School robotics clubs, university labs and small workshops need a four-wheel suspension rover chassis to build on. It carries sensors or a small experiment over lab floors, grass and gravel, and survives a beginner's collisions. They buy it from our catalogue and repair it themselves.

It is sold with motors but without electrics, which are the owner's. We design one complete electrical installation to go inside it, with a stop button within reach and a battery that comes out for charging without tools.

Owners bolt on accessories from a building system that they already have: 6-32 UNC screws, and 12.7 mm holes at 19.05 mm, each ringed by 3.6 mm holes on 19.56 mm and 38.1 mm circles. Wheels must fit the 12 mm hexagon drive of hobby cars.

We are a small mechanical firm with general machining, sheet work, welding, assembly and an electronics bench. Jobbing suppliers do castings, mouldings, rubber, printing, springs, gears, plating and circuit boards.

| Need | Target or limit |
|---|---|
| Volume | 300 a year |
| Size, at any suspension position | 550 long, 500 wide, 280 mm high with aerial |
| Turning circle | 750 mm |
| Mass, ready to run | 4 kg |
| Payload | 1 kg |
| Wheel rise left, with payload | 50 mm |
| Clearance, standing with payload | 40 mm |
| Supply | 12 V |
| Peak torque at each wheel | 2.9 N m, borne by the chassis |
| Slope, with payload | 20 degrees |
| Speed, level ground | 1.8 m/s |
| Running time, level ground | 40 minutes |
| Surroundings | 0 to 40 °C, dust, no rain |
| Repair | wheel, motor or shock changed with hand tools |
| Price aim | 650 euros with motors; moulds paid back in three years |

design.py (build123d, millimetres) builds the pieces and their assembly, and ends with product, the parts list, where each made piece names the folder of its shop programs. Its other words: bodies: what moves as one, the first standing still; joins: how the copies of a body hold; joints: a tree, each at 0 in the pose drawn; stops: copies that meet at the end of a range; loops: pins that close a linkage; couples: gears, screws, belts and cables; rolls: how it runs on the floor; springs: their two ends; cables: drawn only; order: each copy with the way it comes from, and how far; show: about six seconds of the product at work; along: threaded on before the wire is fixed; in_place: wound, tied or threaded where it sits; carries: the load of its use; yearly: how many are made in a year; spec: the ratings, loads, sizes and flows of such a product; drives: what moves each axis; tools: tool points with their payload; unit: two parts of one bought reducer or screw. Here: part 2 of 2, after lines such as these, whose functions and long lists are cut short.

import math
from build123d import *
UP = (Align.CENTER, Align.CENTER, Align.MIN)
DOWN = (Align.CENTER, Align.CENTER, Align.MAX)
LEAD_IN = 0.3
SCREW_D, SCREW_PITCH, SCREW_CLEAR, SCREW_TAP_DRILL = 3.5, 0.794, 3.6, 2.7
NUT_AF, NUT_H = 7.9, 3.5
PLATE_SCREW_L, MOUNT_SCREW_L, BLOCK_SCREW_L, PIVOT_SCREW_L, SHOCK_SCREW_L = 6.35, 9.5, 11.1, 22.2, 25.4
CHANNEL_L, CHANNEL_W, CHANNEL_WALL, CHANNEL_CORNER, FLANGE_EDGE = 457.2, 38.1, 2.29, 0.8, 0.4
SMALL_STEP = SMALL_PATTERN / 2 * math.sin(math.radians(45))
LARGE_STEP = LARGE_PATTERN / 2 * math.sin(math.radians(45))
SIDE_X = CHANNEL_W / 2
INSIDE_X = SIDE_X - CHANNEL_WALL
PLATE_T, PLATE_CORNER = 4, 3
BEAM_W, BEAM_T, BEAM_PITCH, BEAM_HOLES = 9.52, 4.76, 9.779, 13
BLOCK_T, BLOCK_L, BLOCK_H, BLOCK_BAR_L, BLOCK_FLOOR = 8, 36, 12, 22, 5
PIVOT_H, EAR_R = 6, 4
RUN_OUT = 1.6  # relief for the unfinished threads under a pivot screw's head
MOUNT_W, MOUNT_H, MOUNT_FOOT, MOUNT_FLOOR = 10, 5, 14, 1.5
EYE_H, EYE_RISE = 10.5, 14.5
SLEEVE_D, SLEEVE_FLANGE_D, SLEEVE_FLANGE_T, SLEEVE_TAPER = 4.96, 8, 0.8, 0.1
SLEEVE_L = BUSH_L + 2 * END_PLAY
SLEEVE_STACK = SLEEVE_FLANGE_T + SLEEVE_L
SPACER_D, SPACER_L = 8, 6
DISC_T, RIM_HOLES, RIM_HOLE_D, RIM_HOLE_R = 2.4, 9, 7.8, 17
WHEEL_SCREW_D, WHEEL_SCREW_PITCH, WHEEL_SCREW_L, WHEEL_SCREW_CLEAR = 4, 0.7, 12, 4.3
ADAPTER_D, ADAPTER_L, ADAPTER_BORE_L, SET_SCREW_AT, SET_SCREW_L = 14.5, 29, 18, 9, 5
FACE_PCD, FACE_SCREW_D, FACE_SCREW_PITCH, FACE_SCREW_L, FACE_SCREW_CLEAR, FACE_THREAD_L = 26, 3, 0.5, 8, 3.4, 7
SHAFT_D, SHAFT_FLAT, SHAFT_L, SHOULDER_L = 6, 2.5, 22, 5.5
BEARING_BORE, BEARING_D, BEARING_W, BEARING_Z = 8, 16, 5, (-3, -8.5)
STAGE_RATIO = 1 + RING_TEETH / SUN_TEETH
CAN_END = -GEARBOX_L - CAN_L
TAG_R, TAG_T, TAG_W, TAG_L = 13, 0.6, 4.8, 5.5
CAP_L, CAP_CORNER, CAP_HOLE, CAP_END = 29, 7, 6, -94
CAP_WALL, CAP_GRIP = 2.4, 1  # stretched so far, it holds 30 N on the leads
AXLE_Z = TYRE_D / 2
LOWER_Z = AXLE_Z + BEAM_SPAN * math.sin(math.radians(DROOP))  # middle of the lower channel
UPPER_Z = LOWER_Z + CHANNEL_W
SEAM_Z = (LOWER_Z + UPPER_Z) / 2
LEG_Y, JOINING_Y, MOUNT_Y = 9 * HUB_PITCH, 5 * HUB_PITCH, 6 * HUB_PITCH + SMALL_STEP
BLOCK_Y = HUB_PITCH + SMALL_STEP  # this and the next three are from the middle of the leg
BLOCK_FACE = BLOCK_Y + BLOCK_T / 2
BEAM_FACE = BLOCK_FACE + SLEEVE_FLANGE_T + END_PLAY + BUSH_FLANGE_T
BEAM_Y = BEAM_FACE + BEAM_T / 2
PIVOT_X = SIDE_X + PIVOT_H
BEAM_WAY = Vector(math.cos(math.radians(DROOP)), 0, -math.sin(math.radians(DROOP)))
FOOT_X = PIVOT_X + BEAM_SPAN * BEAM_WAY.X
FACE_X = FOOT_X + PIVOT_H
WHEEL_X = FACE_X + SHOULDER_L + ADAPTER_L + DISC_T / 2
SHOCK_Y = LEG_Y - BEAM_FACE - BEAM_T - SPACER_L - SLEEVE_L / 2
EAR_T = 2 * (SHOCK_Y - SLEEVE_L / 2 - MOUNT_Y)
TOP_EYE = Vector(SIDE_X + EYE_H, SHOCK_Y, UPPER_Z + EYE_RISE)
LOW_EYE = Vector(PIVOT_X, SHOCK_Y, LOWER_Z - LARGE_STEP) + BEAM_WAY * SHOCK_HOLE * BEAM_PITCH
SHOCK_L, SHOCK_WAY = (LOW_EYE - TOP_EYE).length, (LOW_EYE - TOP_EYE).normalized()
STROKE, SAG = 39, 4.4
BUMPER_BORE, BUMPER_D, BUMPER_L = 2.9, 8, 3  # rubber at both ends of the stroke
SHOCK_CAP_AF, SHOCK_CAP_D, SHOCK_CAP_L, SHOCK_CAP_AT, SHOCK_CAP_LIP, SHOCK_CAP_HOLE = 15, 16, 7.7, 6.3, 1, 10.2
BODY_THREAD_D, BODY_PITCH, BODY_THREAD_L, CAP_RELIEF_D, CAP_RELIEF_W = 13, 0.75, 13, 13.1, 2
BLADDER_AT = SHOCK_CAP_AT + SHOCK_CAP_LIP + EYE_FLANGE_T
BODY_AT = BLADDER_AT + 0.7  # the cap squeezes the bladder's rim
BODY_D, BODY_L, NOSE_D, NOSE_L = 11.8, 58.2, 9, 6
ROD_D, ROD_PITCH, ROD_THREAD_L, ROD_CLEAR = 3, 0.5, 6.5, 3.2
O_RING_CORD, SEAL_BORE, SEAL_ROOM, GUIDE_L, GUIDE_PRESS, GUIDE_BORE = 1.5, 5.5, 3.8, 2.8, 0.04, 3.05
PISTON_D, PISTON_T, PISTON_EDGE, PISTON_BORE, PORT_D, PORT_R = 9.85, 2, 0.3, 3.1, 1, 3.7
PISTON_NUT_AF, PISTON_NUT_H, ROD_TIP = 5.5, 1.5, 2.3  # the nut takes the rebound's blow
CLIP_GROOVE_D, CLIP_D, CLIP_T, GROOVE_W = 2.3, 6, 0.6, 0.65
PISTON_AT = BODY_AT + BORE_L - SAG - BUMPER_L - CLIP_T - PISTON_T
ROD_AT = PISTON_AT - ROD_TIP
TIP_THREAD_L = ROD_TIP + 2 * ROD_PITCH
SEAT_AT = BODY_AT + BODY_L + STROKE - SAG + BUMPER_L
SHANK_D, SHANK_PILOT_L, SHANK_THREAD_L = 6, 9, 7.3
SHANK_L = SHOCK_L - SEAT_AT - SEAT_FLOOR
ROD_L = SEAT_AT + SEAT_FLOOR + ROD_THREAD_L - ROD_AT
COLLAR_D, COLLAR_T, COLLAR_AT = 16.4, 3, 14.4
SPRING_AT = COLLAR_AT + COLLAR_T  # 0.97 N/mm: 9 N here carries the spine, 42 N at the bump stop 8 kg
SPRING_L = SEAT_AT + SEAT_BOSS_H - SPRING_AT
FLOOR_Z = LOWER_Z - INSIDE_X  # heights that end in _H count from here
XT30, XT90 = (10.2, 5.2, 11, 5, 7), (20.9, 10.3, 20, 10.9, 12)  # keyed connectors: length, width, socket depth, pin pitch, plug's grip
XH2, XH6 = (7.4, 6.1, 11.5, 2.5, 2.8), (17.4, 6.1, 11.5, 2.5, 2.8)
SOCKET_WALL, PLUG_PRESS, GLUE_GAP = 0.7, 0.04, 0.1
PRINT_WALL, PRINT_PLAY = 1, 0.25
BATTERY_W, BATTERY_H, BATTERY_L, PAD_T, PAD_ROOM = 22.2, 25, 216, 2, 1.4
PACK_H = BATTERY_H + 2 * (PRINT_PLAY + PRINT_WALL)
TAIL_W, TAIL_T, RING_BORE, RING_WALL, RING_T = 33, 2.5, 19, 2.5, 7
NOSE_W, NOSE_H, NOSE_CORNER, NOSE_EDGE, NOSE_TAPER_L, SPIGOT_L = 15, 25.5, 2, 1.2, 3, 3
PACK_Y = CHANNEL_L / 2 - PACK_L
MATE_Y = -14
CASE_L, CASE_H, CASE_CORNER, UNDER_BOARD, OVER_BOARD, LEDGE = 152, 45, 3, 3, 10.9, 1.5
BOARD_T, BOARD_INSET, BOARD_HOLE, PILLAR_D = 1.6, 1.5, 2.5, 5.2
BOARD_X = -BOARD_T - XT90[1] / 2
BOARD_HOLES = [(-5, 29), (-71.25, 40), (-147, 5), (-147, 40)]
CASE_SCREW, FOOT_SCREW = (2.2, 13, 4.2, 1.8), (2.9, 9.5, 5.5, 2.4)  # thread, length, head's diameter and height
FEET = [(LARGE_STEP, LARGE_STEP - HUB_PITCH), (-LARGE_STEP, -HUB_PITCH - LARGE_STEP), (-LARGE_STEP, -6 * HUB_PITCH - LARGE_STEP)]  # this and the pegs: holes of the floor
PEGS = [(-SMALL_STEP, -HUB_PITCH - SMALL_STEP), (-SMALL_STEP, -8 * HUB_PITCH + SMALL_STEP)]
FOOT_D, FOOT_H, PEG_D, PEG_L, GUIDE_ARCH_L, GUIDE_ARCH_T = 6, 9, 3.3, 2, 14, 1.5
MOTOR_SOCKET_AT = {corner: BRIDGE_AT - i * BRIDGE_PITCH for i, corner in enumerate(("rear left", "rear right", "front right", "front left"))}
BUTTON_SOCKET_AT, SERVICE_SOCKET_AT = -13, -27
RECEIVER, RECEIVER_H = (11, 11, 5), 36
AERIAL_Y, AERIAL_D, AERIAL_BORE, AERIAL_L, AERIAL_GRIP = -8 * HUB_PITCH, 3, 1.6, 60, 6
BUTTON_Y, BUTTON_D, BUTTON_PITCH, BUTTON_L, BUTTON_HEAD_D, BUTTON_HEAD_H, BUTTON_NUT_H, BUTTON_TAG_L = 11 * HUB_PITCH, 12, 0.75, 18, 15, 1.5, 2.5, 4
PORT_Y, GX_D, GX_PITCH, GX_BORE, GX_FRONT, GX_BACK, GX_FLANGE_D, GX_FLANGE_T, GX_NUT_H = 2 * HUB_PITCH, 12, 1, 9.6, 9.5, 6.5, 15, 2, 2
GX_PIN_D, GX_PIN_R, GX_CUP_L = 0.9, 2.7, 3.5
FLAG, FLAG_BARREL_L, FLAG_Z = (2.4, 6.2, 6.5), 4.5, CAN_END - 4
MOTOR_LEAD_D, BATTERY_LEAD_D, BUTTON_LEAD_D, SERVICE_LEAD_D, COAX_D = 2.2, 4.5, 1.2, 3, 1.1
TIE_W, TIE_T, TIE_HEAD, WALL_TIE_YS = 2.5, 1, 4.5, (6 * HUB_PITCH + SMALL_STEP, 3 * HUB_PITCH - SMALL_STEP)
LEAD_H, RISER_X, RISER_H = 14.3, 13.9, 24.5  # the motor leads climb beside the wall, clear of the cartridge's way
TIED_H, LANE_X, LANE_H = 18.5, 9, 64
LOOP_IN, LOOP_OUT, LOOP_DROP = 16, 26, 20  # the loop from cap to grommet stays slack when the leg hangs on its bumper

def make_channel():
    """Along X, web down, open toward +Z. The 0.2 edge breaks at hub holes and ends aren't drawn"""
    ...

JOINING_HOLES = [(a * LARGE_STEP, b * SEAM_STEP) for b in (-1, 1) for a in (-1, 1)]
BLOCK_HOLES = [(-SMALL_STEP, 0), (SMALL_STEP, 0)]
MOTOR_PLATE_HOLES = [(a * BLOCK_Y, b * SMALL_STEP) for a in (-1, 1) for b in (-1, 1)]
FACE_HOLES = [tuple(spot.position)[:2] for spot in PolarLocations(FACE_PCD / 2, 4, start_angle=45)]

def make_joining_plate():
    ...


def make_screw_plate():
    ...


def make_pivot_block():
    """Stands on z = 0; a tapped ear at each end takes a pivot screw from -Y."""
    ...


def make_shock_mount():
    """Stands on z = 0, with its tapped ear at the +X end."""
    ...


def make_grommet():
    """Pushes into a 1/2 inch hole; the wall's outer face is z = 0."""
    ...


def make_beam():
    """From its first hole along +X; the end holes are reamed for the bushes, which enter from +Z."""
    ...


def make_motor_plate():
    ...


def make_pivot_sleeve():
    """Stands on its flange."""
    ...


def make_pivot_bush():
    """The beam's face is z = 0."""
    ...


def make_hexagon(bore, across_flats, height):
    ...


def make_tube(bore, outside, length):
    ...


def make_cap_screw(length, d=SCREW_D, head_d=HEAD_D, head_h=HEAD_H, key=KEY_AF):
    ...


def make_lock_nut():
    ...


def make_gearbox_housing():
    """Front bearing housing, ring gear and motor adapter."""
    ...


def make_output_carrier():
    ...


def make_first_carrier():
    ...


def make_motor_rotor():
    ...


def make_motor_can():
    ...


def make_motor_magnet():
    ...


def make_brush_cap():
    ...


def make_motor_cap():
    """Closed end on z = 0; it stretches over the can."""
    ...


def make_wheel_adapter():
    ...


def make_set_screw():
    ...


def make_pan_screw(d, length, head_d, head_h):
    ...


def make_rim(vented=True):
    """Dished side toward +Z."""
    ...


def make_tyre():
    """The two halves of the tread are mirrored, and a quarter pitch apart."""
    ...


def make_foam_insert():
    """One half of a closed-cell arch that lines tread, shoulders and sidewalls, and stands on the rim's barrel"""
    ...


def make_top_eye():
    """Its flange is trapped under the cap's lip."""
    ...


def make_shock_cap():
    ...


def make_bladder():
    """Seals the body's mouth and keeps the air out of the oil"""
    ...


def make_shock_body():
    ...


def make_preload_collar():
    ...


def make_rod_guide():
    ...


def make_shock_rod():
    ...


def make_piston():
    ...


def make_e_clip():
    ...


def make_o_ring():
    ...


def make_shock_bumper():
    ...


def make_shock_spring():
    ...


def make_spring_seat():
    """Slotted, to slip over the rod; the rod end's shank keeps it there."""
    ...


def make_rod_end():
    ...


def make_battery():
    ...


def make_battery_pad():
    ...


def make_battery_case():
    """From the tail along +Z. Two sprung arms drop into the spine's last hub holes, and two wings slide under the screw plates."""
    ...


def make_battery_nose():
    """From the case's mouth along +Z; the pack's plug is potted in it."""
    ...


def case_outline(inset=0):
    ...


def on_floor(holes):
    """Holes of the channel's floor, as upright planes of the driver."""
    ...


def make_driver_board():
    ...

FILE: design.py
def make_driver_base():
    """The board lies on its ledge at z = 0; the arch guides the cartridge's nose, and holds it down."""
    back, mouth = -UNDER_BOARD - PRINT_WALL, Plane((0, PACK_H / 2, -BOARD_X), x_dir=(0, 0, -1), z_dir=(1, 0, 0))
    room_w, room_h = NOSE_W + 2 * PRINT_PLAY, NOSE_H + 2 * PRINT_PLAY
    with BuildPart() as base:
        extrude(Pos(0, 0, back) * case_outline(), amount=BOARD_T - back)
        with BuildSketch(mouth) as arch:
            with Locations((0, -PACK_H / 2)):
                Rectangle(room_w + 2 * GUIDE_ARCH_T, (PACK_H + room_h) / 2 + GUIDE_ARCH_T, align=(Align.CENTER, Align.MIN))
            fillet(arch.vertices().group_by(Axis.Y)[-1], NOSE_CORNER + GUIDE_ARCH_T)
        extrude(amount=GUIDE_ARCH_L)
        for plane in on_floor(FEET):
            with BuildSketch(plane):
                Circle(FOOT_D / 2)
                Rectangle(FOOT_D, FOOT_D, align=(Align.CENTER, Align.MIN if plane.origin.Z > 0 else Align.MAX))
            extrude(amount=FOOT_H)
        extrude(case_outline(PRINT_WALL), amount=BOARD_T, mode=Mode.SUBTRACT)
        extrude(case_outline(PRINT_WALL + LEDGE), amount=-UNDER_BOARD, mode=Mode.SUBTRACT)
        with Locations(BOARD_HOLES):
            Cylinder(PILLAR_D / 2, UNDER_BOARD, align=DOWN)
            Hole(BOARD_HOLE / 2)
        with BuildSketch(mouth.offset(PRINT_WALL)):
            with Locations((0, room_h / 2)):
                RectangleRounded(room_w, 2 * room_h, NOSE_CORNER, align=(Align.CENTER, Align.MAX))
        extrude(amount=GUIDE_ARCH_L, mode=Mode.SUBTRACT)
        with BuildSketch(mouth):
            Rectangle(XT90[1] + 2 * PRINT_PLAY, XT90[0] + 2 * PRINT_PLAY)
        extrude(amount=PRINT_WALL, mode=Mode.SUBTRACT)
        with Locations(on_floor(FEET)):
            Cylinder(0.4 * FOOT_SCREW[0], FOOT_H, align=UP, mode=Mode.SUBTRACT)
        with Locations(on_floor(PEGS)):
            Cone(PEG_D / 2 - LEAD_IN, PEG_D / 2, PEG_L, align=DOWN)
    return base.part


def edge_sockets():
    """The sockets along the board's upper edge, as (place, connector)."""
    return [*((x, XT30) for x in MOTOR_SOCKET_AT.values()), (BUTTON_SOCKET_AT, XH2), (SERVICE_SOCKET_AT, XH6)]


def make_driver_cover():
    """Stands on the board's face, which is z = 0, and closes round the sockets."""
    aerial = Plane((AERIAL_Y - MATE_Y, CASE_H, -BOARD_X - BOARD_T), x_dir=(1, 0, 0), z_dir=(0, 1, 0))
    with BuildPart() as cover:
        extrude(case_outline(), amount=OVER_BOARD + PRINT_WALL)
        extrude(case_outline(PRINT_WALL), amount=OVER_BOARD, mode=Mode.SUBTRACT)
        with Locations(BOARD_HOLES):
            Cylinder(PILLAR_D / 2, OVER_BOARD, align=UP)
            Cylinder(0.4 * CASE_SCREW[0], OVER_BOARD - 1, align=UP, mode=Mode.SUBTRACT)
        for x, (length, width, *_) in edge_sockets():
            with Locations((x, CASE_H)):
                Box(length + 2 * PRINT_PLAY, 3 * PRINT_WALL, width + PRINT_PLAY, align=UP, mode=Mode.SUBTRACT)
        with Locations((0, PACK_H / 2)):
            Box(3 * PRINT_WALL, XT90[0] + 2 * PRINT_PLAY, XT90[1] + PRINT_PLAY, align=UP, mode=Mode.SUBTRACT)
        with Locations(aerial):
            Cylinder(AERIAL_D, AERIAL_GRIP, align=UP)
            Cylinder(AERIAL_D / 2 - 2 * PLUG_PRESS, AERIAL_GRIP, align=UP, mode=Mode.SUBTRACT)
            Cylinder(AERIAL_BORE / 2 + 0.2, PRINT_WALL, align=DOWN, mode=Mode.SUBTRACT)
    return cover.part


def keyed_outline(length, width):
    with BuildSketch() as outline:
        Rectangle(length, width)
        chamfer(outline.vertices().group_by(Axis.X)[0], width / 4)
    return outline.sketch


def make_socket(length, width, depth, *_):
    """Its mouth is z = 0."""
    with BuildPart() as socket:
        extrude(keyed_outline(length, width), amount=-depth)
        extrude(keyed_outline(length - 2 * SOCKET_WALL, width - 2 * SOCKET_WALL), amount=-depth / 2, mode=Mode.SUBTRACT)
    return socket.part


def make_plug(length, width, depth, _pitch, grip):
    """Its shoulder is z = 0."""
    with BuildPart() as plug:
        extrude(keyed_outline(length, width), amount=grip)
        extrude(keyed_outline(length - 2 * SOCKET_WALL + PLUG_PRESS, width - 2 * SOCKET_WALL + PLUG_PRESS), amount=-depth / 2)
    return plug.part


def make_wall_tie():
    """Through two holes of the wall, whose inner face is z = 0, and round the leads that lie against it."""
    span, depth = 2 * SMALL_STEP - TIE_T, CHANNEL_WALL + MOTOR_LEAD_D
    with BuildPart() as tie:
        with BuildSketch(Plane.XZ):
            with Locations((0, (MOTOR_LEAD_D - CHANNEL_WALL) / 2)):
                RectangleRounded(span + 2 * TIE_T, depth + 2 * TIE_T, TIE_T)
                Rectangle(span, depth, mode=Mode.SUBTRACT)
        extrude(amount=TIE_W / 2, both=True)
        with Locations((span / 2, 0, 0)):
            Box(3.5, TIE_HEAD, TIE_HEAD, align=(Align.MIN, Align.CENTER, Align.MIN))
    return tie.part


def make_lead_tie():
    """Round a motor's two leads, as a stop against the cap or the grommet."""
    with BuildPart() as tie:
        with BuildSketch():
            SlotCenterToCenter(MOTOR_LEAD_D, MOTOR_LEAD_D + 2 * TIE_T)
            with Locations((MOTOR_LEAD_D + TIE_HEAD / 2, 0)):
                Rectangle(TIE_HEAD, TIE_HEAD)
                Rectangle(TIE_T, TIE_W, mode=Mode.SUBTRACT)
            SlotCenterToCenter(MOTOR_LEAD_D, MOTOR_LEAD_D, mode=Mode.SUBTRACT)
        extrude(amount=TIE_W, dir=(0, 0, 1))
    return tie.part


def make_flag_receptacle():
    """Pushes onto a motor tag, from the gearbox face; its lead leaves toward the axis."""
    with BuildPart() as flag:
        with Locations((TAG_R, 0, CAN_END - 0.5)):
            Box(*FLAG, align=DOWN)
        with Locations((TAG_R, 0, FLAG_Z)):
            Cylinder(MOTOR_LEAD_D / 2 + 0.5, FLAG_BARREL_L, rotation=(0, -90, 0), align=UP)
        with Locations((TAG_R, 0, CAN_END)):
            Box(TAG_T - PLUG_PRESS, TAG_W - PLUG_PRESS, TAG_L, align=DOWN, mode=Mode.SUBTRACT)
    return flag.part


def make_service_port():
    """GX12 socket; the panel's back is z = 0."""
    with BuildPart() as port:
        Cylinder(GX_D / 2, GX_FRONT, align=UP)
        chamfer(port.edges().sort_by(Axis.Z)[-1], LEAD_IN)
        Cylinder(GX_BORE / 2, GX_FRONT, align=UP, mode=Mode.SUBTRACT)
        Cylinder(GX_FLANGE_D / 2, GX_FLANGE_T, align=DOWN)
        Cylinder(GX_D / 2, GX_BACK, align=DOWN)
        with BuildSketch(Plane.XY.offset(-GX_BACK - GX_CUP_L)):
            Circle(GX_PIN_D / 2)
            with PolarLocations(GX_PIN_R, 5):
                Circle(GX_PIN_D / 2)
        extrude(amount=GX_CUP_L + GX_BACK + GX_FRONT - 2)
    return port.part


def make_stop_button():
    """The panel's face is z = 0."""
    with BuildPart() as button:
        Cylinder(BUTTON_HEAD_D / 2, BUTTON_HEAD_H, align=UP)
        chamfer(button.edges().sort_by(Axis.Z)[-1], 0.8)
        Cylinder(BUTTON_D / 3, BUTTON_HEAD_H + 1.5, align=UP)
        Cylinder(BUTTON_D / 2, BUTTON_L, align=DOWN)
        with Locations((0, 0, -BUTTON_L)), PolarLocations(BUTTON_D / 5, 2):
            Box(0.5, 2, BUTTON_TAG_L, align=DOWN)
    return button.part


def make_receiver():
    with BuildPart() as receiver:
        Box(*RECEIVER, align=UP)
    return receiver.part


# ---------------------------------------------------------------- places: (origin, z axis, x axis) at the +X +Y corner, mirrored to the others

X, Y, Z = Vector(1, 0, 0), Vector(0, 1, 0), Vector(0, 0, 1)
CORNERS = {"front left": (1, -1), "front right": (-1, -1), "rear left": (1, 1), "rear right": (-1, 1)}
SIDES = (-1, 1)  # toward the spine's middle, toward its end
PIVOTS = [(side, x, z + level * LARGE_STEP) for side in SIDES for x, z in ((PIVOT_X, LOWER_Z), (FOOT_X, AXLE_Z)) for level in (-1, 1)]
BLOCKS = [((x, LEG_Y + side * BLOCK_Y, z), way, Y * -side) for side in SIDES for x, z, way in ((SIDE_X, LOWER_Z, X), (FACE_X, AXLE_Z, -X))]
SPINE_BLOCKS, FOOT_BLOCKS = (0, 2), (1, 3)


def in_blocks(which):
    return [(Vector(at) + way * BLOCK_FLOOR + Z * z, way, Z) for at, way, _ in (BLOCKS[i] for i in which) for z, _ in BLOCK_HOLES]


def on_pivots(y, way=1):
    return [((x, LEG_Y + side * y, z), Y * side * way, Z) for side, x, z in PIVOTS]


def on_axle(x, way=X, clock=Y):
    return ((x, LEG_Y, AXLE_Z), way, clock)


def on_shock(at):
    return (TOP_EYE + SHOCK_WAY * at, SHOCK_WAY, Y.cross(SHOCK_WAY))


SEAL_AT = BODY_AT + BODY_L - GUIDE_L - SEAL_ROOM
EYE_STACK = SLEEVE_L / 2 + SLEEVE_FLANGE_T
DRIVER = Plane((BOARD_X, MATE_Y, FLOOR_Z), x_dir=Y, z_dir=X).location
SPOTS = {
    "Joining plate": [((INSIDE_X, JOINING_Y, SEAM_Z), -X, Y)],
    "Plate screw": [((SIDE_X, JOINING_Y + y, SEAM_Z + z), X, Y) for y, z in JOINING_HOLES],
    "Screw plate": [((INSIDE_X, LEG_Y + side * BLOCK_Y, LOWER_Z), -X, Z) for side in SIDES] + [((INSIDE_X, MOUNT_Y, UPPER_Z), -X, Z)],
    "Pivot block": BLOCKS,
    "Block screw": in_blocks(SPINE_BLOCKS) + [(TOP_EYE + Y * EYE_STACK, Y, Z)],
    "Shock mount": [((SIDE_X, MOUNT_Y, UPPER_Z), X, Z)],
    "Mount screw": [((SIDE_X + MOUNT_FLOOR, MOUNT_Y, UPPER_Z + z), X, Z) for z, _ in BLOCK_HOLES] + in_blocks(FOOT_BLOCKS),
    "Grommet": [((SIDE_X, LEG_Y, LOWER_Z), X, Z)],
    "Pivot screw": on_pivots(BLOCK_FACE - BLOCK_T, -1),
    "Pivot bush": on_pivots(BEAM_FACE, -1),
    "Pivot sleeve": on_pivots(BLOCK_FACE) + [(TOP_EYE + Y * EYE_STACK, -Y, Z), (LOW_EYE - Y * EYE_STACK, Y, Z)],
    "Lock nut": on_pivots(BLOCK_FACE + SLEEVE_STACK) + [(LOW_EYE + Y * (SLEEVE_L / 2 + SPACER_L + BEAM_T), Y, Z)],
    "Beam": [((PIVOT_X, LEG_Y + side * BEAM_Y, LOWER_Z + level * LARGE_STEP), Y * -side, BEAM_WAY) for side in SIDES for level in (-1, 1)],
    "Shock spacer": [(LOW_EYE + Y * SLEEVE_L / 2, Y, Z)],
    "Shock screw": [(LOW_EYE - Y * EYE_STACK, -Y, Z)],
    "Motor plate": [on_axle(FACE_X)],
    "Motor screw": [((FACE_X + PLATE_T, LEG_Y + y, AXLE_Z + z), X, Y) for y, z in FACE_HOLES],
    "Gearbox housing": [on_axle(FACE_X)],
    "Bearing outer ring": [on_axle(FACE_X + z) for z in BEARING_Z],
    "Bearing inner ring": [on_axle(FACE_X + z) for z in BEARING_Z],
    "Output carrier": [on_axle(FACE_X)],
    "First carrier": [on_axle(FACE_X)],
    "Motor rotor": [on_axle(FACE_X)],
    "Motor can": [on_axle(FACE_X)],
    "Motor magnet": [on_axle(FACE_X), on_axle(FACE_X, clock=-Y)],
    "Brush cap": [on_axle(FACE_X)],
    "Motor cap": [on_axle(FACE_X + CAP_END)],
    "Flag receptacle": [on_axle(FACE_X), on_axle(FACE_X, clock=-Y)],
    "Lead tie": [on_axle(FACE_X + CAP_END + CAP_WALL), ((RISER_X, LEG_Y, FLOOR_Z + RISER_H), Z, Y)],
    "Wheel adapter": [on_axle(FACE_X + SHOULDER_L)],
    "Set screw": [((FACE_X + SHOULDER_L + SET_SCREW_AT, LEG_Y + SHAFT_FLAT + SET_SCREW_L, AXLE_Z), Y, Z)],
    "Rim": [on_axle(WHEEL_X)],
    "Tyre": [on_axle(WHEEL_X)],
    "Foam insert": [on_axle(WHEEL_X), on_axle(WHEEL_X, -X)],
    "Wheel screw": [on_axle(WHEEL_X + DISC_T / 2)],
    "Top eye": [on_shock(0)],
    "Shock cap": [(*on_shock(SHOCK_CAP_AT)[:2], Y)],
    "Bladder": [on_shock(BLADDER_AT)],
    "Shock body": [on_shock(BODY_AT)],
    "Preload collar": [on_shock(COLLAR_AT)],
    "O-ring": [on_shock(SEAL_AT + SEAL_ROOM * part) for part in (0.25, 0.75)],
    "Rod guide": [on_shock(SEAL_AT + SEAL_ROOM)],
    "Shock rod": [on_shock(ROD_AT)],
    "Piston": [on_shock(PISTON_AT)],
    "Piston nut": [on_shock(PISTON_AT - PISTON_NUT_H)],
    "E-clip": [on_shock(PISTON_AT + PISTON_T)],
    "Shock bumper": [on_shock(PISTON_AT + PISTON_T + CLIP_T), on_shock(SEAT_AT - BUMPER_L)],
    "Shock spring": [on_shock(SPRING_AT)],
    "Spring seat": [on_shock(SEAT_AT)],
    "Rod end": [on_shock(SHOCK_L)],
}


def mirrored(corner, point):
    (sx, sy), (x, y, z) = CORNERS[corner], point
    return [sx * x, sy * y, z]


def copies(name, piece):
    """The piece at each of its places, corner by corner."""
    return [Plane(mirrored(corner, at), x_dir=mirrored(corner, clock), z_dir=mirrored(corner, way)).location * piece for corner in CORNERS for at, way, clock in SPOTS[name]]


def in_cartridge(y):
    return Plane((0, y, FLOOR_Z + PACK_H / 2), x_dir=X, z_dir=-Y).location


def on_edge(at, connector):
    """The mouth of a socket on the board's upper edge."""
    return Plane((BOARD_X + BOARD_T + connector[1] / 2, MATE_Y + at, FLOOR_Z + CASE_H), x_dir=Y, z_dir=Z).location


if __name__ == "__main__":
    channel, tie, motor_socket, motor_plug = make_channel(), make_wall_tie(), make_socket(*XT30), make_plug(*XT30)
    case_screw, foot_screw = make_pan_screw(*CASE_SCREW), make_pan_screw(*FOOT_SCREW)
    mate = Plane((0, MATE_Y, FLOOR_Z + PACK_H / 2), x_dir=-Z, z_dir=Y).location
    port = Plane((-INSIDE_X, PORT_Y, UPPER_Z), x_dir=Z, z_dir=-X).location
    assembly = Compound(children=[
        Plane((0, 0, LOWER_Z), x_dir=Y, z_dir=Z).location * channel,  # Channel-1
        Plane((0, 0, UPPER_Z), x_dir=Y, z_dir=-Z).location * channel,  # Channel-2
        *copies("Joining plate", make_joining_plate()),  # Joining plate
        *copies("Plate screw", make_cap_screw(PLATE_SCREW_L)),  # Plate screw
        *copies("Screw plate", make_screw_plate()),  # Screw plate
        *copies("Pivot block", Rot(0, 0, 90) * make_pivot_block()),  # Pivot block
        *copies("Block screw", make_cap_screw(BLOCK_SCREW_L)),  # Block screw
        *copies("Shock mount", make_shock_mount()),  # Shock mount
        *copies("Mount screw", make_cap_screw(MOUNT_SCREW_L)),  # Mount screw
        *copies("Grommet", make_grommet()),  # Grommet
        *copies("Pivot screw", make_cap_screw(PIVOT_SCREW_L)),  # Pivot screw
        *copies("Pivot bush", make_pivot_bush()),  # Pivot bush
        *copies("Pivot sleeve", make_pivot_sleeve()),  # Pivot sleeve
        *copies("Lock nut", make_lock_nut()),  # Lock nut
        *copies("Beam", make_beam()),  # Beam
        *copies("Shock spacer", make_tube(SCREW_CLEAR, SPACER_D, SPACER_L)),  # Shock spacer
        *copies("Shock screw", make_cap_screw(SHOCK_SCREW_L)),  # Shock screw
        *copies("Motor plate", make_motor_plate()),  # Motor plate
        *copies("Motor screw", make_cap_screw(FACE_SCREW_L, FACE_SCREW_D, 5.5, 3, 2.5)),  # Motor screw
        *copies("Gearbox housing", make_gearbox_housing()),  # Gearbox housing
        *copies("Bearing outer ring", make_tube(BEARING_BORE + 2.7, BEARING_D, BEARING_W)),  # Bearing outer ring
        *copies("Bearing inner ring", make_tube(BEARING_BORE, BEARING_BORE + 2.6, BEARING_W)),  # Bearing inner ring
        *copies("Output carrier", make_output_carrier()),  # Output carrier
        *copies("First carrier", make_first_carrier()),  # First carrier
        *copies("Motor rotor", make_motor_rotor()),  # Motor rotor
        *copies("Motor can", make_motor_can()),  # Motor can
        *copies("Motor magnet", make_motor_magnet()),  # Motor magnet
        *copies("Brush cap", make_brush_cap()),  # Brush cap
        *copies("Motor cap", make_motor_cap()),  # Motor cap
        *copies("Flag receptacle", make_flag_receptacle()),  # Flag receptacle
        *copies("Lead tie", make_lead_tie()),  # Lead tie
        *copies("Wheel adapter", make_wheel_adapter()),  # Wheel adapter
        *copies("Set screw", make_set_screw()),  # Set screw
        *copies("Rim", make_rim()),  # Rim
        *copies("Tyre", make_tyre()),  # Tyre
        *copies("Foam insert", make_foam_insert()),  # Foam insert
        *copies("Wheel screw", make_pan_screw(WHEEL_SCREW_D, WHEEL_SCREW_L, 8, 3.1)),  # Wheel screw
        *copies("Top eye", make_top_eye()),  # Top eye
        *copies("Shock cap", make_shock_cap()),  # Shock cap
        *copies("Bladder", make_bladder()),  # Bladder
        *copies("Shock body", make_shock_body()),  # Shock body
        *copies("Preload collar", make_preload_collar()),  # Preload collar
        *copies("O-ring", make_o_ring()),  # O-ring
        *copies("Rod guide", make_rod_guide()),  # Rod guide
        *copies("Shock rod", make_shock_rod()),  # Shock rod
        *copies("Piston", make_piston()),  # Piston
        *copies("Piston nut", make_hexagon(ROD_D, PISTON_NUT_AF, PISTON_NUT_H)),  # Piston nut
        *copies("E-clip", make_e_clip()),  # E-clip
        *copies("Shock bumper", make_shock_bumper()),  # Shock bumper
        *copies("Shock spring", make_shock_spring()),  # Shock spring
        *copies("Spring seat", make_spring_seat()),  # Spring seat
        *copies("Rod end", make_rod_end()),  # Rod end
        DRIVER * make_driver_base(),  # Driver base-1
        DRIVER * make_driver_board(),  # Driver board-1
        DRIVER * Pos(0, 0, BOARD_T) * make_driver_cover(),  # Driver cover-1
        *[DRIVER * Pos(x, y, -UNDER_BOARD - PRINT_WALL) * Rot(180, 0, 0) * case_screw for x, y in BOARD_HOLES],  # Case screw
        *[Pos(x, y, FLOOR_Z - CHANNEL_WALL) * Rot(180, 0, 0) * foot_screw for x, y in FEET],  # Foot screw
        *[on_edge(at, XT30) * motor_socket for at in MOTOR_SOCKET_AT.values()],  # Motor socket
        *[on_edge(at, XT30) * motor_plug for at in MOTOR_SOCKET_AT.values()],  # Motor plug
        on_edge(BUTTON_SOCKET_AT, XH2) * make_socket(*XH2),  # Button socket-1
        on_edge(BUTTON_SOCKET_AT, XH2) * make_plug(*XH2),  # Button plug-1
        on_edge(SERVICE_SOCKET_AT, XH6) * make_socket(*XH6),  # Service socket-1
        on_edge(SERVICE_SOCKET_AT, XH6) * make_plug(*XH6),  # Service plug-1
        mate * make_socket(*XT90),  # Battery socket-1
        mate * make_plug(*XT90),  # Battery plug-1
        DRIVER * Pos(AERIAL_Y - MATE_Y, RECEIVER_H, BOARD_T) * make_receiver(),  # Receiver-1
        Pos(0, AERIAL_Y, FLOOR_Z + CASE_H) * make_tube(AERIAL_BORE, AERIAL_D, AERIAL_L),  # Aerial tube-1
        in_cartridge(CHANNEL_L / 2) * make_battery_case(),  # Battery case-1
        in_cartridge(CHANNEL_L / 2 - TAIL_T) * make_battery_pad(),  # Battery pad-1
        in_cartridge(CHANNEL_L / 2 - TAIL_T - PAD_ROOM) * make_battery(),  # Battery-1
        in_cartridge(PACK_Y) * make_battery_nose(),  # Battery nose-1
        *[Plane((side * INSIDE_X, y, LOWER_Z), x_dir=Z, z_dir=X * -side).location * tie for side in SIDES for y in WALL_TIE_YS],  # Wall tie
        Pos(0, BUTTON_Y, UPPER_Z + SIDE_X) * make_stop_button(),  # Stop button-1
        Pos(0, BUTTON_Y, UPPER_Z + INSIDE_X - BUTTON_NUT_H) * make_hexagon(BUTTON_D, BUTTON_D + 2, BUTTON_NUT_H),  # Button nut-1
        port * make_service_port(),  # Service port-1
        port * Pos(0, 0, CHANNEL_WALL) * make_hexagon(GX_D, GX_D + 2, GX_NUT_H),  # Port nut-1
    ])


# ---------------------------------------------------------------- product

WHEEL_RPM, RATED_NM, STALL_NM = 316, 0.44, 2.9
GEARMOTOR = "planetary gearbox motor 32 mm, 26.85:1, 12 V, 316 rpm, 20 A stall"
LOWER_PIVOT = Vector(PIVOT_X, SHOCK_Y, LOWER_Z - LARGE_STEP)


def rise_at(length):
    """Degrees by which the beams rise when the shock is that long."""
    a, b = (TOP_EYE - LOWER_PIVOT).length, (LOW_EYE - LOWER_PIVOT).length
    opening = lambda c: math.degrees(math.acos((a * a + b * b - c * c) / (2 * a * b)))
    return opening(SHOCK_L) - opening(length)


def swing_at(rise):
    """Degrees by which the shock swings out when the beams rise so far."""
    eye = LOWER_PIVOT + (LOW_EYE - LOWER_PIVOT).rotate(Axis.Y, -rise)
    return SHOCK_WAY.get_signed_angle(eye - TOP_EYE, -Y)


REBOUND, BUMP = rise_at(SHOCK_L + SAG), rise_at(SHOCK_L + SAG - STROKE)


def of(corner, name, *which):
    """Names of a piece's copies at that corner: all, or those at the given places."""
    count = len(SPOTS[name])
    return [f"{name}-{list(CORNERS).index(corner) * count + i + 1}" for i in which or range(count)]


def one(corner, name, which=0):
    return of(corner, name, which)[0]


def each(corner, *names):
    return [copy for name in names for copy in of(corner, name)]


def numbered(name, count):
    return [f"{name}-{i + 1}" for i in range(count)]


BEAMS = ("lower beam", "upper beam", "lower end beam", "upper end beam")
FOOT_PIVOTS, FOOT_SCREWS = (2, 3, 6, 7), (2, 3, 4, 5)
BEAM_BUSHES = ((0, 2), (1, 3), (4, 6), (5, 7))
TOP_SLEEVE, LOW_SLEEVE, LOW_NUT, EYE_SCREW = 8, 9, 8, 4
MOTOR_CASE = ("Gearbox housing", "Bearing outer ring", "Motor can", "Motor magnet", "Brush cap")


def leg_bodies(c):
    bodies = {f"{c} {beam}": of(c, "Beam", i) + of(c, "Pivot bush", *BEAM_BUSHES[i]) for i, beam in enumerate(BEAMS)}
    bodies[f"{c} lower beam"] += each(c, "Shock spacer", "Shock screw") + of(c, "Pivot sleeve", LOW_SLEEVE) + of(c, "Lock nut", LOW_NUT)
    pivots = [copy for name in ("Pivot screw", "Pivot sleeve", "Lock nut") for copy in of(c, name, *FOOT_PIVOTS)]
    return bodies | {
        f"{c} foot": each(c, "Motor plate", "Motor screw", "Motor cap", "Flag receptacle", *MOTOR_CASE) + of(c, "Lead tie", 0) + of(c, "Pivot block", *FOOT_BLOCKS) + of(c, "Mount screw", *FOOT_SCREWS) + pivots,
        f"{c} wheel": each(c, "Output carrier", "Bearing inner ring", "Wheel adapter", "Set screw", "Rim", "Tyre", "Foam insert", "Wheel screw"),
        f"{c} first carrier": of(c, "First carrier"),
        f"{c} rotor": of(c, "Motor rotor"),
        f"{c} shock body": each(c, "Top eye", "Shock cap", "Bladder", "Shock body", "Preload collar", "O-ring", "Rod guide"),
        f"{c} shock rod": each(c, "Shock rod", "Piston", "Piston nut", "E-clip", "Shock bumper", "Spring seat", "Rod end"),
    }


def leg_joints(c):
    """Hinges count upward, the shock's slide inward and wheels forward."""
    up, axle = [0, -CORNERS[c][0], 0], mirrored(c, (FACE_X, LEG_Y, AXLE_Z))
    hinge = lambda name, on, moves, at, axis, **more: {"name": f"{c} {name}", "type": "hinge", "on": on, "moves": f"{c} {moves}", "at": at, "axis": axis, **more}
    return [
        # The shock's spring holds the beams against the ground's load, and only the last 9 degrees of droop need the rover lifted
        *[hinge(beam, "spine", beam, mirrored(c, spot[0]), up, range=[REBOUND, BUMP], holds_by="load", lifted=True) for beam, spot in zip(BEAMS, SPOTS["Beam"])],
        hinge("foot", f"{c} lower beam", "foot", mirrored(c, on_pivots(BEAM_Y)[FOOT_PIVOTS[0]][0]), up, range=[-BUMP, -REBOUND], lifted=True),
        hinge("shock eye", "spine", "shock body", mirrored(c, TOP_EYE), up, range=[swing_at(REBOUND), swing_at(BUMP)], lifted=True),
        {"name": f"{c} shock", "type": "slide", "on": f"{c} shock body", "moves": f"{c} shock rod", "at": mirrored(c, on_shock(SEAL_AT)[0]), "axis": mirrored(c, -SHOCK_WAY), "range": [-SAG, STROKE - SAG], "lifted": True},
        *[hinge(name, f"{c} foot", name, axle, [1, 0, 0]) for name in ("wheel", "first carrier", "rotor")],
    ]


def leg_loops(c):
    pins = [(f"{c} {beam}", f"{c} foot", on_pivots(BEAM_Y)[pivot][0]) for beam, pivot in zip(BEAMS[1:], FOOT_PIVOTS[1:])]
    return [{"between": [a, b], "at": mirrored(c, at), "axis": [0, 1, 0]} for a, b, at in [*pins, (f"{c} shock rod", f"{c} lower beam", LOW_EYE)]]


def leg_stops(c):
    """The shock's bumpers end the leg's travel both ways."""
    out, home = ([bumper, one(c, "Shock body")] for bumper in of(c, "Shock bumper"))
    ends = [("shock", -SAG, out), ("shock", STROKE - SAG, home), ("lower beam", REBOUND, out), ("lower beam", BUMP, home)]
    return [{"joint": f"{c} {joint}", "at": at, "between": pair} for joint, at, pair in ends]


def leg_joins(c):
    pairs = [("Motor cap", "Motor can", "press"), ("Tyre", "Rim", "glue"), ("Rod guide", "Shock body", "press")]
    locked = [("Set screw", "Wheel adapter"), ("Motor screw", "Gearbox housing"), ("Piston nut", "Shock rod")]
    return [
        *[[one(c, a), one(c, b), how] for a, b, how in pairs], [one(c, "Grommet"), "Channel-1", "snap"], [*of(c, "Foam insert"), "glue"],
        *[[screw, one(c, held), "glue"] for name, held in locked for screw in of(c, name)],  # removable threadlocker
        *[[screw, one(c, "Pivot block", i // 2), "glue"] for i, screw in enumerate(of(c, "Pivot screw"))],  # set as studs with permanent threadlocker
        *[[bush, beam, "press"] for beam, pair in zip(of(c, "Beam"), BEAM_BUSHES) for bush in of(c, "Pivot bush", *pair)],
        *[[bumper, one(c, "Shock rod"), "press"] for bumper in of(c, "Shock bumper")],
        *[[flag, one(c, "Brush cap"), "press"] for flag in of(c, "Flag receptacle")],  # a sprung grip on the tag
    ]


def put(c, copies, way, travel):
    return {"put": copies, "from": mirrored(c, way), "travel": travel}


def block_groups(c):
    """Each block takes its two pivot screws first."""
    return [{"group": f"{c} block {i}", "steps": [{"put": of(c, "Pivot block", i)}, put(c, of(c, "Pivot screw", 2 * i, 2 * i + 1), Y * -SIDES[i // 2], 25)]} for i in range(len(BLOCKS))]

def beam_groups(c):
    return [{"group": f"{c} beam {i}", "steps": [{"put": of(c, "Beam", i)}, put(c, of(c, "Pivot bush", *pair), Y * -SIDES[i // 2], 10)]} for i, pair in enumerate(BEAM_BUSHES)]


def foot_group(c):
    return {"group": f"{c} foot", "steps": [
        {"put": of(c, "Motor plate")},
        *[put(c, [f"@{c} block {i}"], -X, 20) for i in FOOT_BLOCKS],
        put(c, of(c, "Mount screw", *FOOT_SCREWS), -X, 25),
        put(c, of(c, "Pivot sleeve", *FOOT_PIVOTS[:2]), -Y, 18),
    ]}


def shock_groups(c):
    down, side = SHOCK_WAY, on_shock(0)[2]
    return [
        {"group": f"{c} rod", "steps": [
            {"put": of(c, "Shock rod")},
            put(c, of(c, "Shock bumper", 0), -down, 12), put(c, of(c, "E-clip"), -side, 8), put(c, of(c, "Piston"), -down, 8), put(c, of(c, "Piston nut"), -down, 8),
        ]},
        {"group": f"{c} shock", "steps": [
            {"put": of(c, "Shock body")},
            put(c, of(c, "O-ring", 0), down, 10), put(c, of(c, "O-ring", 1), down, 10), put(c, of(c, "Rod guide"), down, 10),
            put(c, of(c, "Preload collar"), -down, 12),
            put(c, [f"@{c} rod"], -down, 110),
            put(c, of(c, "Bladder"), -down, 8), put(c, of(c, "Top eye"), -down, 8), put(c, of(c, "Shock cap"), -down, 22),
            put(c, of(c, "Shock bumper", 1), down, 14), put(c, of(c, "Shock spring"), down, 100), put(c, of(c, "Spring seat"), down, 14), put(c, of(c, "Rod end"), down, 14),
        ]},
    ]


def wheel_groups(c):
    return [
        {"group": f"{c} insert", "steps": [{"put": of(c, "Foam insert", 1)}, put(c, of(c, "Foam insert", 0), X, 20)]},
        {"group": f"{c} wheel", "steps": [{"put": of(c, "Tyre")}, put(c, [f"@{c} insert"], X, 60), put(c, of(c, "Rim"), X, 60)]},
    ]


def leg_steps(c):
    """Blocks and grommet on the lower channel, then the foot on its four beams; the gearmotor comes after the nuts, so that a key reaches the pivot screws."""
    end = range(4, 8)
    return [
        *[step for plate, block in enumerate(SPINE_BLOCKS) for step in (
            put(c, [f"@{c} block {block}"], X, 20), put(c, of(c, "Screw plate", plate), Z, 40), put(c, of(c, "Block screw", 2 * plate, 2 * plate + 1), X, 25))],
        put(c, of(c, "Grommet"), X, 15),
        put(c, of(c, "Pivot sleeve", 0, 1), -Y, 18), put(c, [f"@{c} beam 0"], -Y, 18), put(c, [f"@{c} beam 1"], -Y, 18), put(c, of(c, "Lock nut", 0, 1), -Y, 14),
        put(c, [f"@{c} foot"], Y, 18), put(c, of(c, "Lock nut", *FOOT_PIVOTS[:2]), -Y, 14),
        put(c, of(c, "Pivot sleeve", *end), Y, 18), put(c, [f"@{c} beam 2"], Y, 18), put(c, [f"@{c} beam 3"], Y, 18), put(c, of(c, "Lock nut", *end), Y, 14),
        put(c, each(c, *MOTOR_CASE, "Bearing inner ring", "Output carrier", "First carrier", "Motor rotor"), -X, 45),
        put(c, of(c, "Motor screw"), X, 25), put(c, of(c, "Wheel adapter"), X, 30), put(c, of(c, "Set screw"), Y, 30),
    ]


def shock_steps(c):
    return [
        put(c, [f"@{c} shock"], -on_shock(0)[2], 60),
        put(c, of(c, "Pivot sleeve", TOP_SLEEVE), Y, 12), put(c, of(c, "Block screw", EYE_SCREW), Y, 18),
        put(c, of(c, "Shock spacer"), -Z, 20), put(c, of(c, "Pivot sleeve", LOW_SLEEVE), -Y, 12), put(c, of(c, "Shock screw"), -Y, 30), put(c, of(c, "Lock nut", LOW_NUT), Y, 10),
    ]


def wiring_steps(c):
    return [put(c, of(c, "Flag receptacle"), -X, 10), {"put": of(c, "Lead tie"), "in_place": "tied"}, put(c, of(c, "Motor cap"), -X, 35)]


def bring(way, travel, *copies):
    return {"put": list(copies), "from": list(way), "travel": travel}


def inside(x, y, height):
    return Vector(x, y, FLOOR_Z + height)


def cable(d, finish, way):
    """Its way is (body, place, heading)."""
    return {"d": d, "finish": finish, "through": [[body, list(at), list(heading)] for body, at, heading in way]}


def in_spine(*way):
    return [("spine", at, heading) for at, heading in way]


def along_wall(d, above):
    """Over the inner screw plate, then through both ties, under the joining plate."""
    wall_x = INSIDE_X - d / 2
    return in_spine((inside(RISER_X, LEG_Y - BLOCK_Y, 31 + above), -Y), *((inside(wall_x, y, TIED_H + above), -Y) for y in WALL_TIE_YS))


def motor_leads(c):
    """From the tags through the cap, in a slack loop to the grommet, and along the spine to the plug."""
    (sx, sy), foot, tip, leads = CORNERS[c], f"{c} foot", FACE_X + CAP_END, []
    plug = on_edge(MOTOR_SOCKET_AT[c], XT30).position + Z * XT30[4]
    for pole, finish in ((1, "black rubber"), (-1, "dark grey plastic")):
        apart = pole * MOTOR_LEAD_D / 2
        y, lane = LEG_Y + apart, LANE_H + apart
        way = [(foot, (FACE_X + FLAG_Z, LEG_Y + pole * (TAG_R - FLAG_BARREL_L), AXLE_Z), Y * -pole), (foot, (tip + 3, y, AXLE_Z), -X), (foot, (tip, y, AXLE_Z), -X), (foot, (tip - LOOP_IN, y, AXLE_Z + LOOP_IN), Z)]
        way += in_spine((inside(SIDE_X + LOOP_OUT, y, LEAD_H - LOOP_DROP), Z), (inside(SIDE_X + 3, y, LEAD_H), -X), (inside(RISER_X, y, RISER_H - 2), Z), (inside(RISER_X, y, RISER_H + TIE_W), Z))
        if sy > 0:
            way += in_spine((inside(RISER_X, LEG_Y - 10, 35 + apart), -Y)) + along_wall(MOTOR_LEAD_D, apart) + in_spine((inside(LANE_X, MATE_Y, lane), -Y))
        else:
            way += in_spine((inside(LANE_X, y, LANE_H - 14), Z))
        way += in_spine((inside(LANE_X, sy * plug.Y + 20, lane), -Y))
        way = [(body, mirrored(c, at), mirrored(c, heading)) for body, at, heading in way]
        leads.append(cable(MOTOR_LEAD_D, finish, way + in_spine((plug - Y * sy * pole * XT30[3] / 2, -Z))))
    return leads


def spine_leads():
    """Pack to its plug, stop button and service port to theirs, and the receiver's aerial."""
    button_plug, service_plug = (on_edge(at, connector).position + Z * connector[4] for at, connector in edge_sockets()[-2:])
    tags, cups, leads = UPPER_Z + SIDE_X - BUTTON_L - BUTTON_TAG_L, Vector(GX_BACK + GX_CUP_L - INSIDE_X, PORT_Y, UPPER_Z), []
    for pole, finish in ((1, "light grey plastic"), (-1, "white plastic")):
        pin_h, above = (PACK_H + pole * XT90[3]) / 2, MOTOR_LEAD_D + BUTTON_LEAD_D * (1 + pole / 2)
        leads += [
            cable(BATTERY_LEAD_D, finish, in_spine((inside(0, PACK_Y + SPIGOT_L, pin_h), -Y), (inside(0, MATE_Y + XT90[4], pin_h), -Y))),
            cable(BUTTON_LEAD_D, finish, [
                *in_spine(((pole * BUTTON_D / 5, BUTTON_Y, tags), -Z), (inside(LANE_X, BUTTON_Y - 16, 38 + above), -Y), (inside(LANE_X, LEG_Y, 38 + above), -Y)), *along_wall(BUTTON_LEAD_D, above),
                *in_spine((inside(LANE_X / 2, MATE_Y, 52 + above), -Y), (button_plug - Y * pole * XH2[3] / 2, -Z))])]
    return leads + [
        cable(SERVICE_LEAD_D, "light grey plastic", in_spine((cups, X), (cups + Vector(11, -12, 2), -Y), (inside(service_plug.X, service_plug.Y + 15, LANE_H - 2), -Y), (service_plug, -Z))),
        cable(COAX_D, "light grey plastic", in_spine((inside(-COAX_D / 4, AERIAL_Y, RECEIVER_H + RECEIVER[1] / 2), Z), (inside(0, AERIAL_Y, CASE_H + AERIAL_L - 1), Z)))]


def thread(male, d, pitch, start, end):
    return {"male": male, "d": d, "pitch": pitch, "from": list(start), "to": list(end)}


def tapped(holes, d=SCREW_D, pitch=SCREW_PITCH, depth=PLATE_T):
    return [thread(False, d, pitch, (x, y, 0), (x, y, depth)) for x, y in holes]


def made(name, material, finish, **more):
    return {name: {"folder": name.lower().replace(" ", "_"), "material": material, "finish": finish, **more}}


def bought(name, sold_as, material, finish, grams, **more):
    return {name: {"bought": sold_as, "material": material, "finish": finish, "grams": grams, **more}}


def inch_screw(name, size, length, grams):
    return bought(name, f"socket cap screw 6-32 x {size} inch, zinc plated, with locking patch", "steel", "zinc steel", grams, threads=[thread(True, SCREW_D, SCREW_PITCH, (0, 0, 0), (0, 0, -length))])


def all_corners(make):
    return [item for corner in CORNERS for item in make(corner)]


def legs(*rises):
    return {f"{c} lower beam": rise for c, rise in zip(CORNERS, rises)}


ON_BOARD = [*numbered("Motor socket", 4), "Button socket-1", "Service socket-1", "Battery socket-1", "Receiver-1"]
EDGE_PLUGS = [*numbered("Motor plug", 4), "Button plug-1", "Service plug-1"]
ALLOY, SATIN, BLACK, GREY = "aluminium 6061-T6", "aluminium", "black plastic", "light grey plastic"
product = {
    "name": "Four-wheel suspension rover chassis",
    "yearly": 300,
    "pieces": {
        **made("Channel", "aluminium 6063-T6", SATIN),
        **made("Joining plate", ALLOY, SATIN, threads=tapped(JOINING_HOLES)),
        **made("Screw plate", ALLOY, SATIN, threads=tapped(BLOCK_HOLES)),
        **made("Pivot block", ALLOY, SATIN, threads=[thread(False, SCREW_D, SCREW_PITCH, (x, RUN_OUT - BLOCK_T / 2, PIVOT_H), (x, BLOCK_T / 2, PIVOT_H)) for x in (-LARGE_STEP, LARGE_STEP)]),
        **made("Shock mount", ALLOY, SATIN, threads=[thread(False, SCREW_D, SCREW_PITCH, (EYE_RISE, -EAR_T / 2, EYE_H), (EYE_RISE, EAR_T / 2, EYE_H))]),
        **made("Beam", ALLOY, SATIN),
        **made("Motor plate", ALLOY, SATIN, threads=tapped(MOTOR_PLATE_HOLES)),
        **made("Pivot sleeve", "aluminium 7075-T6", "#8c8c88 anodised aluminium"),
        **made("Motor cap", "TPE", BLACK),
        **made("Wheel adapter", ALLOY, SATIN, threads=[
            thread(False, WHEEL_SCREW_D, WHEEL_SCREW_PITCH, (0, 0, ADAPTER_BORE_L), (0, 0, ADAPTER_L)),
            thread(False, WHEEL_SCREW_D, WHEEL_SCREW_PITCH, (SHAFT_D / 2, 0, SET_SCREW_AT), (ADAPTER_D / 2, 0, SET_SCREW_AT))]),
        **made("Rim", "ABS", BLACK),
        **made("Tyre", "rubber NR", "black rubber"),
        **made("Foam insert", "foam", "grey foam"),
        **made("Top eye", "PA6", BLACK),
        **made("Shock cap", ALLOY, "#cfc8bc anodised aluminium", threads=[thread(False, BODY_THREAD_D, BODY_PITCH, (0, 0, SHOCK_CAP_LIP + CAP_RELIEF_W), (0, 0, SHOCK_CAP_L))]),
        **made("Bladder", "rubber NBR", "black rubber"),
        **made("Shock body", ALLOY, "#8a7a68 anodised aluminium", threads=[thread(True, BODY_THREAD_D, BODY_PITCH, (0, 0, 0), (0, 0, BODY_THREAD_L))]),
        **made("Preload collar", ALLOY, SATIN, threads=tapped([(0, 0)], BODY_THREAD_D, BODY_PITCH, COLLAR_T)),
        **made("Rod guide", "brass C360", "brass"),
        **made("Shock rod", "stainless steel 303", "stainless steel", threads=[
            thread(True, ROD_D, ROD_PITCH, (0, 0, 0), (0, 0, TIP_THREAD_L)), thread(True, ROD_D, ROD_PITCH, (0, 0, ROD_L - ROD_THREAD_L - 1), (0, 0, ROD_L))]),
        **made("Piston", "acetal (POM)", "white plastic"),
        **made("Shock bumper", "rubber NBR", "black rubber"),
        **made("Shock spring", "spring steel", "blackened steel"),
        **made("Spring seat", "PA6", BLACK),
        **made("Rod end", "PA6", BLACK, threads=[thread(False, ROD_D, ROD_PITCH, (0, 0, -SHANK_L), (0, 0, SHANK_THREAD_L - SHANK_L))]),
        **made("Driver board", "FR4", "white plastic"),
        **made("Driver base", "PA12", GREY),
        **made("Driver cover", "PA12", GREY),
        **made("Battery case", "PA12", GREY),
        **made("Battery nose", "PA12", GREY),
        **inch_screw("Plate screw", "1/4", PLATE_SCREW_L, 1),
        **inch_screw("Mount screw", "3/8", MOUNT_SCREW_L, 1.1),
        **inch_screw("Block screw", "7/16", BLOCK_SCREW_L, 1.2),
        **inch_screw("Pivot screw", "7/8", PIVOT_SCREW_L, 1.8),
        **inch_screw("Shock screw", "1", SHOCK_SCREW_L, 2),
        **bought("Lock nut", "nylon-insert lock nut 6-32, thin, zinc plated", "steel", "zinc steel", 0.9, threads=tapped([(0, 0)], depth=NUT_H)),
        **bought("Shock spacer", "round spacer 8 x 6, bore 3.6", "aluminium", SATIN, 0.65),
        **bought("Grommet", "push-in rubber grommet for a 1/2 inch hole, 5/16 inch bore", "rubber", "black rubber", 1.5),
        **bought("Pivot bush", "flanged plain bush 5 x 6 x 6, flange 10, plastic with solid lubricant, runs dry", "filled PA6 with solid lubricant", "dark grey plastic", 0.12),
        "Motor screw": {"bought": f"ISO4762 M3x{FACE_SCREW_L}"},
        "Set screw": {"bought": f"ISO4026 M4x{SET_SCREW_L}"},
        "Wheel screw": {"bought": f"ISO7045 M4x{WHEEL_SCREW_L}"},  # Wheel screw with a nylon patch, set dry since it bears on ABS
        "Case screw": {"bought": f"TAPPING {CASE_SCREW[0]}x{CASE_SCREW[1]}"},
        "Foot screw": {"bought": f"TAPPING {FOOT_SCREW[0]}x{FOOT_SCREW[1]}"},
        "Piston nut": {"bought": "ISO4035 M3"},
        "O-ring": {"bought": "ORING 3x1.5"},
        "E-clip": {"bought": "DIN6799 2.3"},
        **bought("Gearbox housing", GEARMOTOR, "steel", "zinc steel", 80, threads=tapped(FACE_HOLES, FACE_SCREW_D, FACE_SCREW_PITCH, -FACE_THREAD_L)),
        **bought("Bearing outer ring", GEARMOTOR, "steel", "steel", 2.5),
        **bought("Bearing inner ring", GEARMOTOR, "steel", "steel", 1.5),
        **bought("Output carrier", GEARMOTOR, "steel", "steel", 22),
        **bought("First carrier", GEARMOTOR, "steel", "steel", 14),
        **bought("Motor rotor", GEARMOTOR, "steel", "copper", 88),
        **bought("Motor can", GEARMOTOR, "steel", "zinc steel", 68),
        **bought("Motor magnet", GEARMOTOR, "ferrite", "dark grey plastic", 25),
        **bought("Brush cap", GEARMOTOR, "PA6-GF30", BLACK, 10),
        **bought("Motor socket", "XT30 board socket, angled, 2 poles, 15 A, 30 A peak", "PA6", GREY, 1),
        **bought("Motor plug", "XT30 cable plug, 2 poles, 15 A, 30 A peak", "PA6", GREY, 1),
        **bought("Battery socket", "XT90 board socket, angled, 2 poles, 45 A, 90 A peak", "PA6", GREY, 7),
        **bought("Battery plug", "XT90 cable plug, 2 poles, 45 A, 90 A peak", "PA6", GREY, 7),
        **bought("Flag receptacle", "flag receptacle 4.8 for 1.5 mm2, tinned, 20 A", "brass", "zinc steel", 0.4),
        **bought("Lead tie", "cable tie 2.5 x 100", "PA6", "white plastic", 0.1),
        **bought("Wall tie", "cable tie 2.5 x 100", "PA6", GREY, 0.15, flexible=True),
        **bought("Button socket", "JST XH board socket, angled, 2 poles, 3 A", "PA6", "white plastic", 0.3),
        **bought("Button plug", "JST XH cable plug, 2 poles, 3 A", "PA6", "white plastic", 0.3),
        **bought("Service socket", "JST XH board socket, angled, 6 poles, 3 A", "PA6", "white plastic", 0.8),
        **bought("Service plug", "JST XH cable plug, 6 poles, 3 A", "PA6", "white plastic", 0.7),
        **bought("Service port", "GX12 panel socket, 6 poles, 3 A", "zinc", "nickel", 6.4, threads=[thread(True, GX_D, GX_PITCH, (0, 0, 0), (0, 0, GX_FRONT))]),
        **bought("Port nut", "panel nut M12 x 1", "brass", "nickel", 0.9, threads=tapped([(0, 0)], GX_D, GX_PITCH, GX_NUT_H)),
        **bought("Receiver", "radio receiver module 2.4 GHz, 5 V, serial output, with coaxial aerial", "FR4", GREY, 1),
        **bought("Aerial tube", "aerial tube 3 x 1.6", "PA6", "clear", 0.35, flexible=True),
        **bought("Battery", "lithium-ion battery 3S of 21700 cells in line, 11.1 V, 5.0 Ah, 60 A, 100 A peak, with balancing protection board and thermistor", "lithium-ion", GREY, 225),
        **bought("Battery pad", "self-adhesive neoprene foam pad 20 x 2", "foam", "grey foam", 0.1),
        **bought("Stop button", "panel push button 12 mm, latching, 2 A", "stainless steel", "stainless steel", 7, threads=[thread(True, BUTTON_D, BUTTON_PITCH, (0, 0, 0), (0, 0, -BUTTON_L))]),
        **bought("Button nut", "panel nut M12 x 0.75", "brass", "nickel", 1.2, threads=tapped([(0, 0)], BUTTON_D, BUTTON_PITCH, BUTTON_NUT_H)),
    },
    "bodies": {"spine": ["Channel-1", "Channel-2"], **{name: copies for c in CORNERS for name, copies in leg_bodies(c).items()}},
    "joins": [
        *all_corners(leg_joins),
        # Sockets and receiver are soldered by pins that aren't drawn, and a plug holds by its sprung contacts
        *[[copy, "Driver board-1", "solder"] for copy in ON_BOARD],
        *[[plug, socket, "press"] for plug, socket in zip([*EDGE_PLUGS, "Battery plug-1"], ON_BOARD)],
        ["Aerial tube-1", "Driver cover-1", "press"],
        ["Battery plug-1", "Battery nose-1", "glue"], ["Battery nose-1", "Battery case-1", "glue"], ["Battery pad-1", "Battery case-1", "glue"],
        ["Battery case-1", "Channel-1", "snap"],
        *[[tie, "Channel-1", "tie"] for tie in numbered("Wall tie", 4)],
    ],
    "joints": all_corners(leg_joints),
    "loops": all_corners(leg_loops),
    "stops": all_corners(leg_stops),
    "couples": [couple for c in CORNERS for couple in (
        {"follows": f"{c} first carrier", "drive": f"{c} wheel", "ratio": STAGE_RATIO, "between": each(c, "First carrier", "Output carrier"), "unit": True},
        {"follows": f"{c} rotor", "drive": f"{c} first carrier", "ratio": STAGE_RATIO, "between": each(c, "Motor rotor", "First carrier"), "unit": True})],
    "springs": [{"copy": one(c, "Shock spring"), "from": [f"{c} shock body", mirrored(c, on_shock(SPRING_AT)[0])], "to": [f"{c} shock rod", mirrored(c, on_shock(SPRING_AT + SPRING_L)[0])]} for c in CORNERS],
    "drives": [{"joint": f"{c} wheel", "by": each(c, "Motor can", "Motor rotor"), "rated": RATED_NM, "peak": STALL_NM, "speed": WHEEL_RPM * 6} for c in CORNERS],
    "rolls": {"along": [0, -1, 0], "wheels": [[f"{c} wheel", one(c, "Tyre")] for c in CORNERS]},
    "tools": [{"on": "Channel-2", "at": [0, 0, UPPER_Z + SIDE_X], "payload_kg": 1}],
    "carries": [{"on": ["Channel-2"], "newtons": 10}],
    # Rails and loads of the owner's installation:
    #   11.1 V (12.6 full), 14 A at rated torque, 17 A when the wheels slip, 80 A for the tenth of a second of a start: pack, two 6 mm2 leads, XT90,
    #     50 A fuse, main switch of two P-channel transistors, board planes with a 13 V suppressor. Drawing the cartridge out cuts the supply off.
    #   Each motor (0.52 A free, 20 A stalled): a bridge of its own (35 A transistors, interlocked by their gate diodes; PWM up to 10 kHz), with a shunt that the
    #     controller reads; a 5 A resettable fuse, which opens on a jammed wheel without the controller; XT30, two 1.5 mm2 leads, flag receptacles.
    #   Stop button: two 0.25 mm2 leads, JST XH. Open, it shuts the main switch off, and all four drives and the controller lose their supply.
    #   5 V, 0.3 A: 2 A resettable fuse, AP63205 step-down converter; feeds controller, receiver and service port.
    #   Service port: six 0.25 mm2 cores, JST XH; programming pin, serial line, 5 V, and 12 V from the 2 A fuse for the payload.
    #   Receiver: on the board, its aerial 31 mm above the deck; the controller stops the motors on loss of signal or a low battery. No encoders or brakes.
    #   The controller's firmware is the owner's, and no part of this design
    "cables": all_corners(motor_leads) + spine_leads(),
    "order": [  # the shocks get their oil before the bladder goes in, and cap and grommet are threaded on their leads beforehand
        *all_corners(block_groups), *all_corners(beam_groups), *map(foot_group, CORNERS), *all_corners(shock_groups), *all_corners(wheel_groups),
        {"group": "board", "steps": [{"put": ["Driver board-1"]}, bring(X, 15, *ON_BOARD)]},
        {"group": "driver", "steps": [
            {"put": ["Driver base-1"]}, bring(X, 25, "@board"), bring(X, 25, "Driver cover-1"), bring(-X, 20, *numbered("Case screw", len(BOARD_HOLES))), bring(Z, 10, "Aerial tube-1")]},
        {"group": "nose", "steps": [{"put": ["Battery nose-1"]}, bring(-Y, 15, "Battery plug-1")]},
        {"group": "cartridge", "steps": [{"put": ["Battery case-1"]}, bring(-Y, 230, "Battery pad-1"), bring(-Y, 230, "Battery-1"), bring(-Y, 10, "@nose")]},
        {"group": "upper channel", "steps": [
            {"put": ["Channel-2"]},
            *[step for c in CORNERS for step in (put(c, of(c, "Shock mount"), X, 20), put(c, of(c, "Screw plate", 2), -Z, 40), put(c, of(c, "Mount screw", 0, 1), X, 20))],
            bring(Z, 30, "Stop button-1"), bring(-Z, 40, "Button nut-1"), bring(X, 12, "Service port-1"), bring(-X, 12, "Port nut-1")]},
        {"put": ["Channel-1"]},
        *all_corners(leg_steps),
        bring(Z, 50, "@driver"), bring(-Z, 15, *numbered("Foot screw", len(FEET))),
        *all_corners(wiring_steps), {"put": numbered("Wall tie", 4), "in_place": "tied"}, bring(Z, 15, *EDGE_PLUGS),
        *[step for c in CORNERS for step in (put(c, of(c, "Joining plate"), Z, 25), put(c, of(c, "Plate screw", 0, 1), X, 15))],
        bring(Z, 80, "@upper channel"),
        *[put(c, of(c, "Plate screw", 2, 3), X, 15) for c in CORNERS],
        *all_corners(shock_steps),
        *[step for c in CORNERS for step in (put(c, [f"@{c} wheel"], X, 40), put(c, of(c, "Wheel screw"), X, 45))],
        bring(Y, 260, "@cartridge"),
    ],
    "show": [
        {"move": {"roll": 250}, "seconds": 1.2},
        {"move": {"roll": 400, **legs(45, 0, 0, 0)}, "seconds": 0.9},
        {"move": {"roll": 550, **legs(0, 45, 0, 0)}, "seconds": 0.9},
        {"move": {"roll": 700, **legs(0, 0, 45, 0)}, "seconds": 0.9},
        {"move": {"roll": 850, **legs(0, 0, 0, 45)}, "seconds": 0.9},
        {"move": {"roll": 1000, **legs(0, 0, 0, 0)}, "seconds": 1.2},
    ],
    "spec": {
        "grams": 3040,
        "volts": 12,
        "loads": [{"joint": "front left wheel", "newton_metres": STALL_NM}],
    },
}
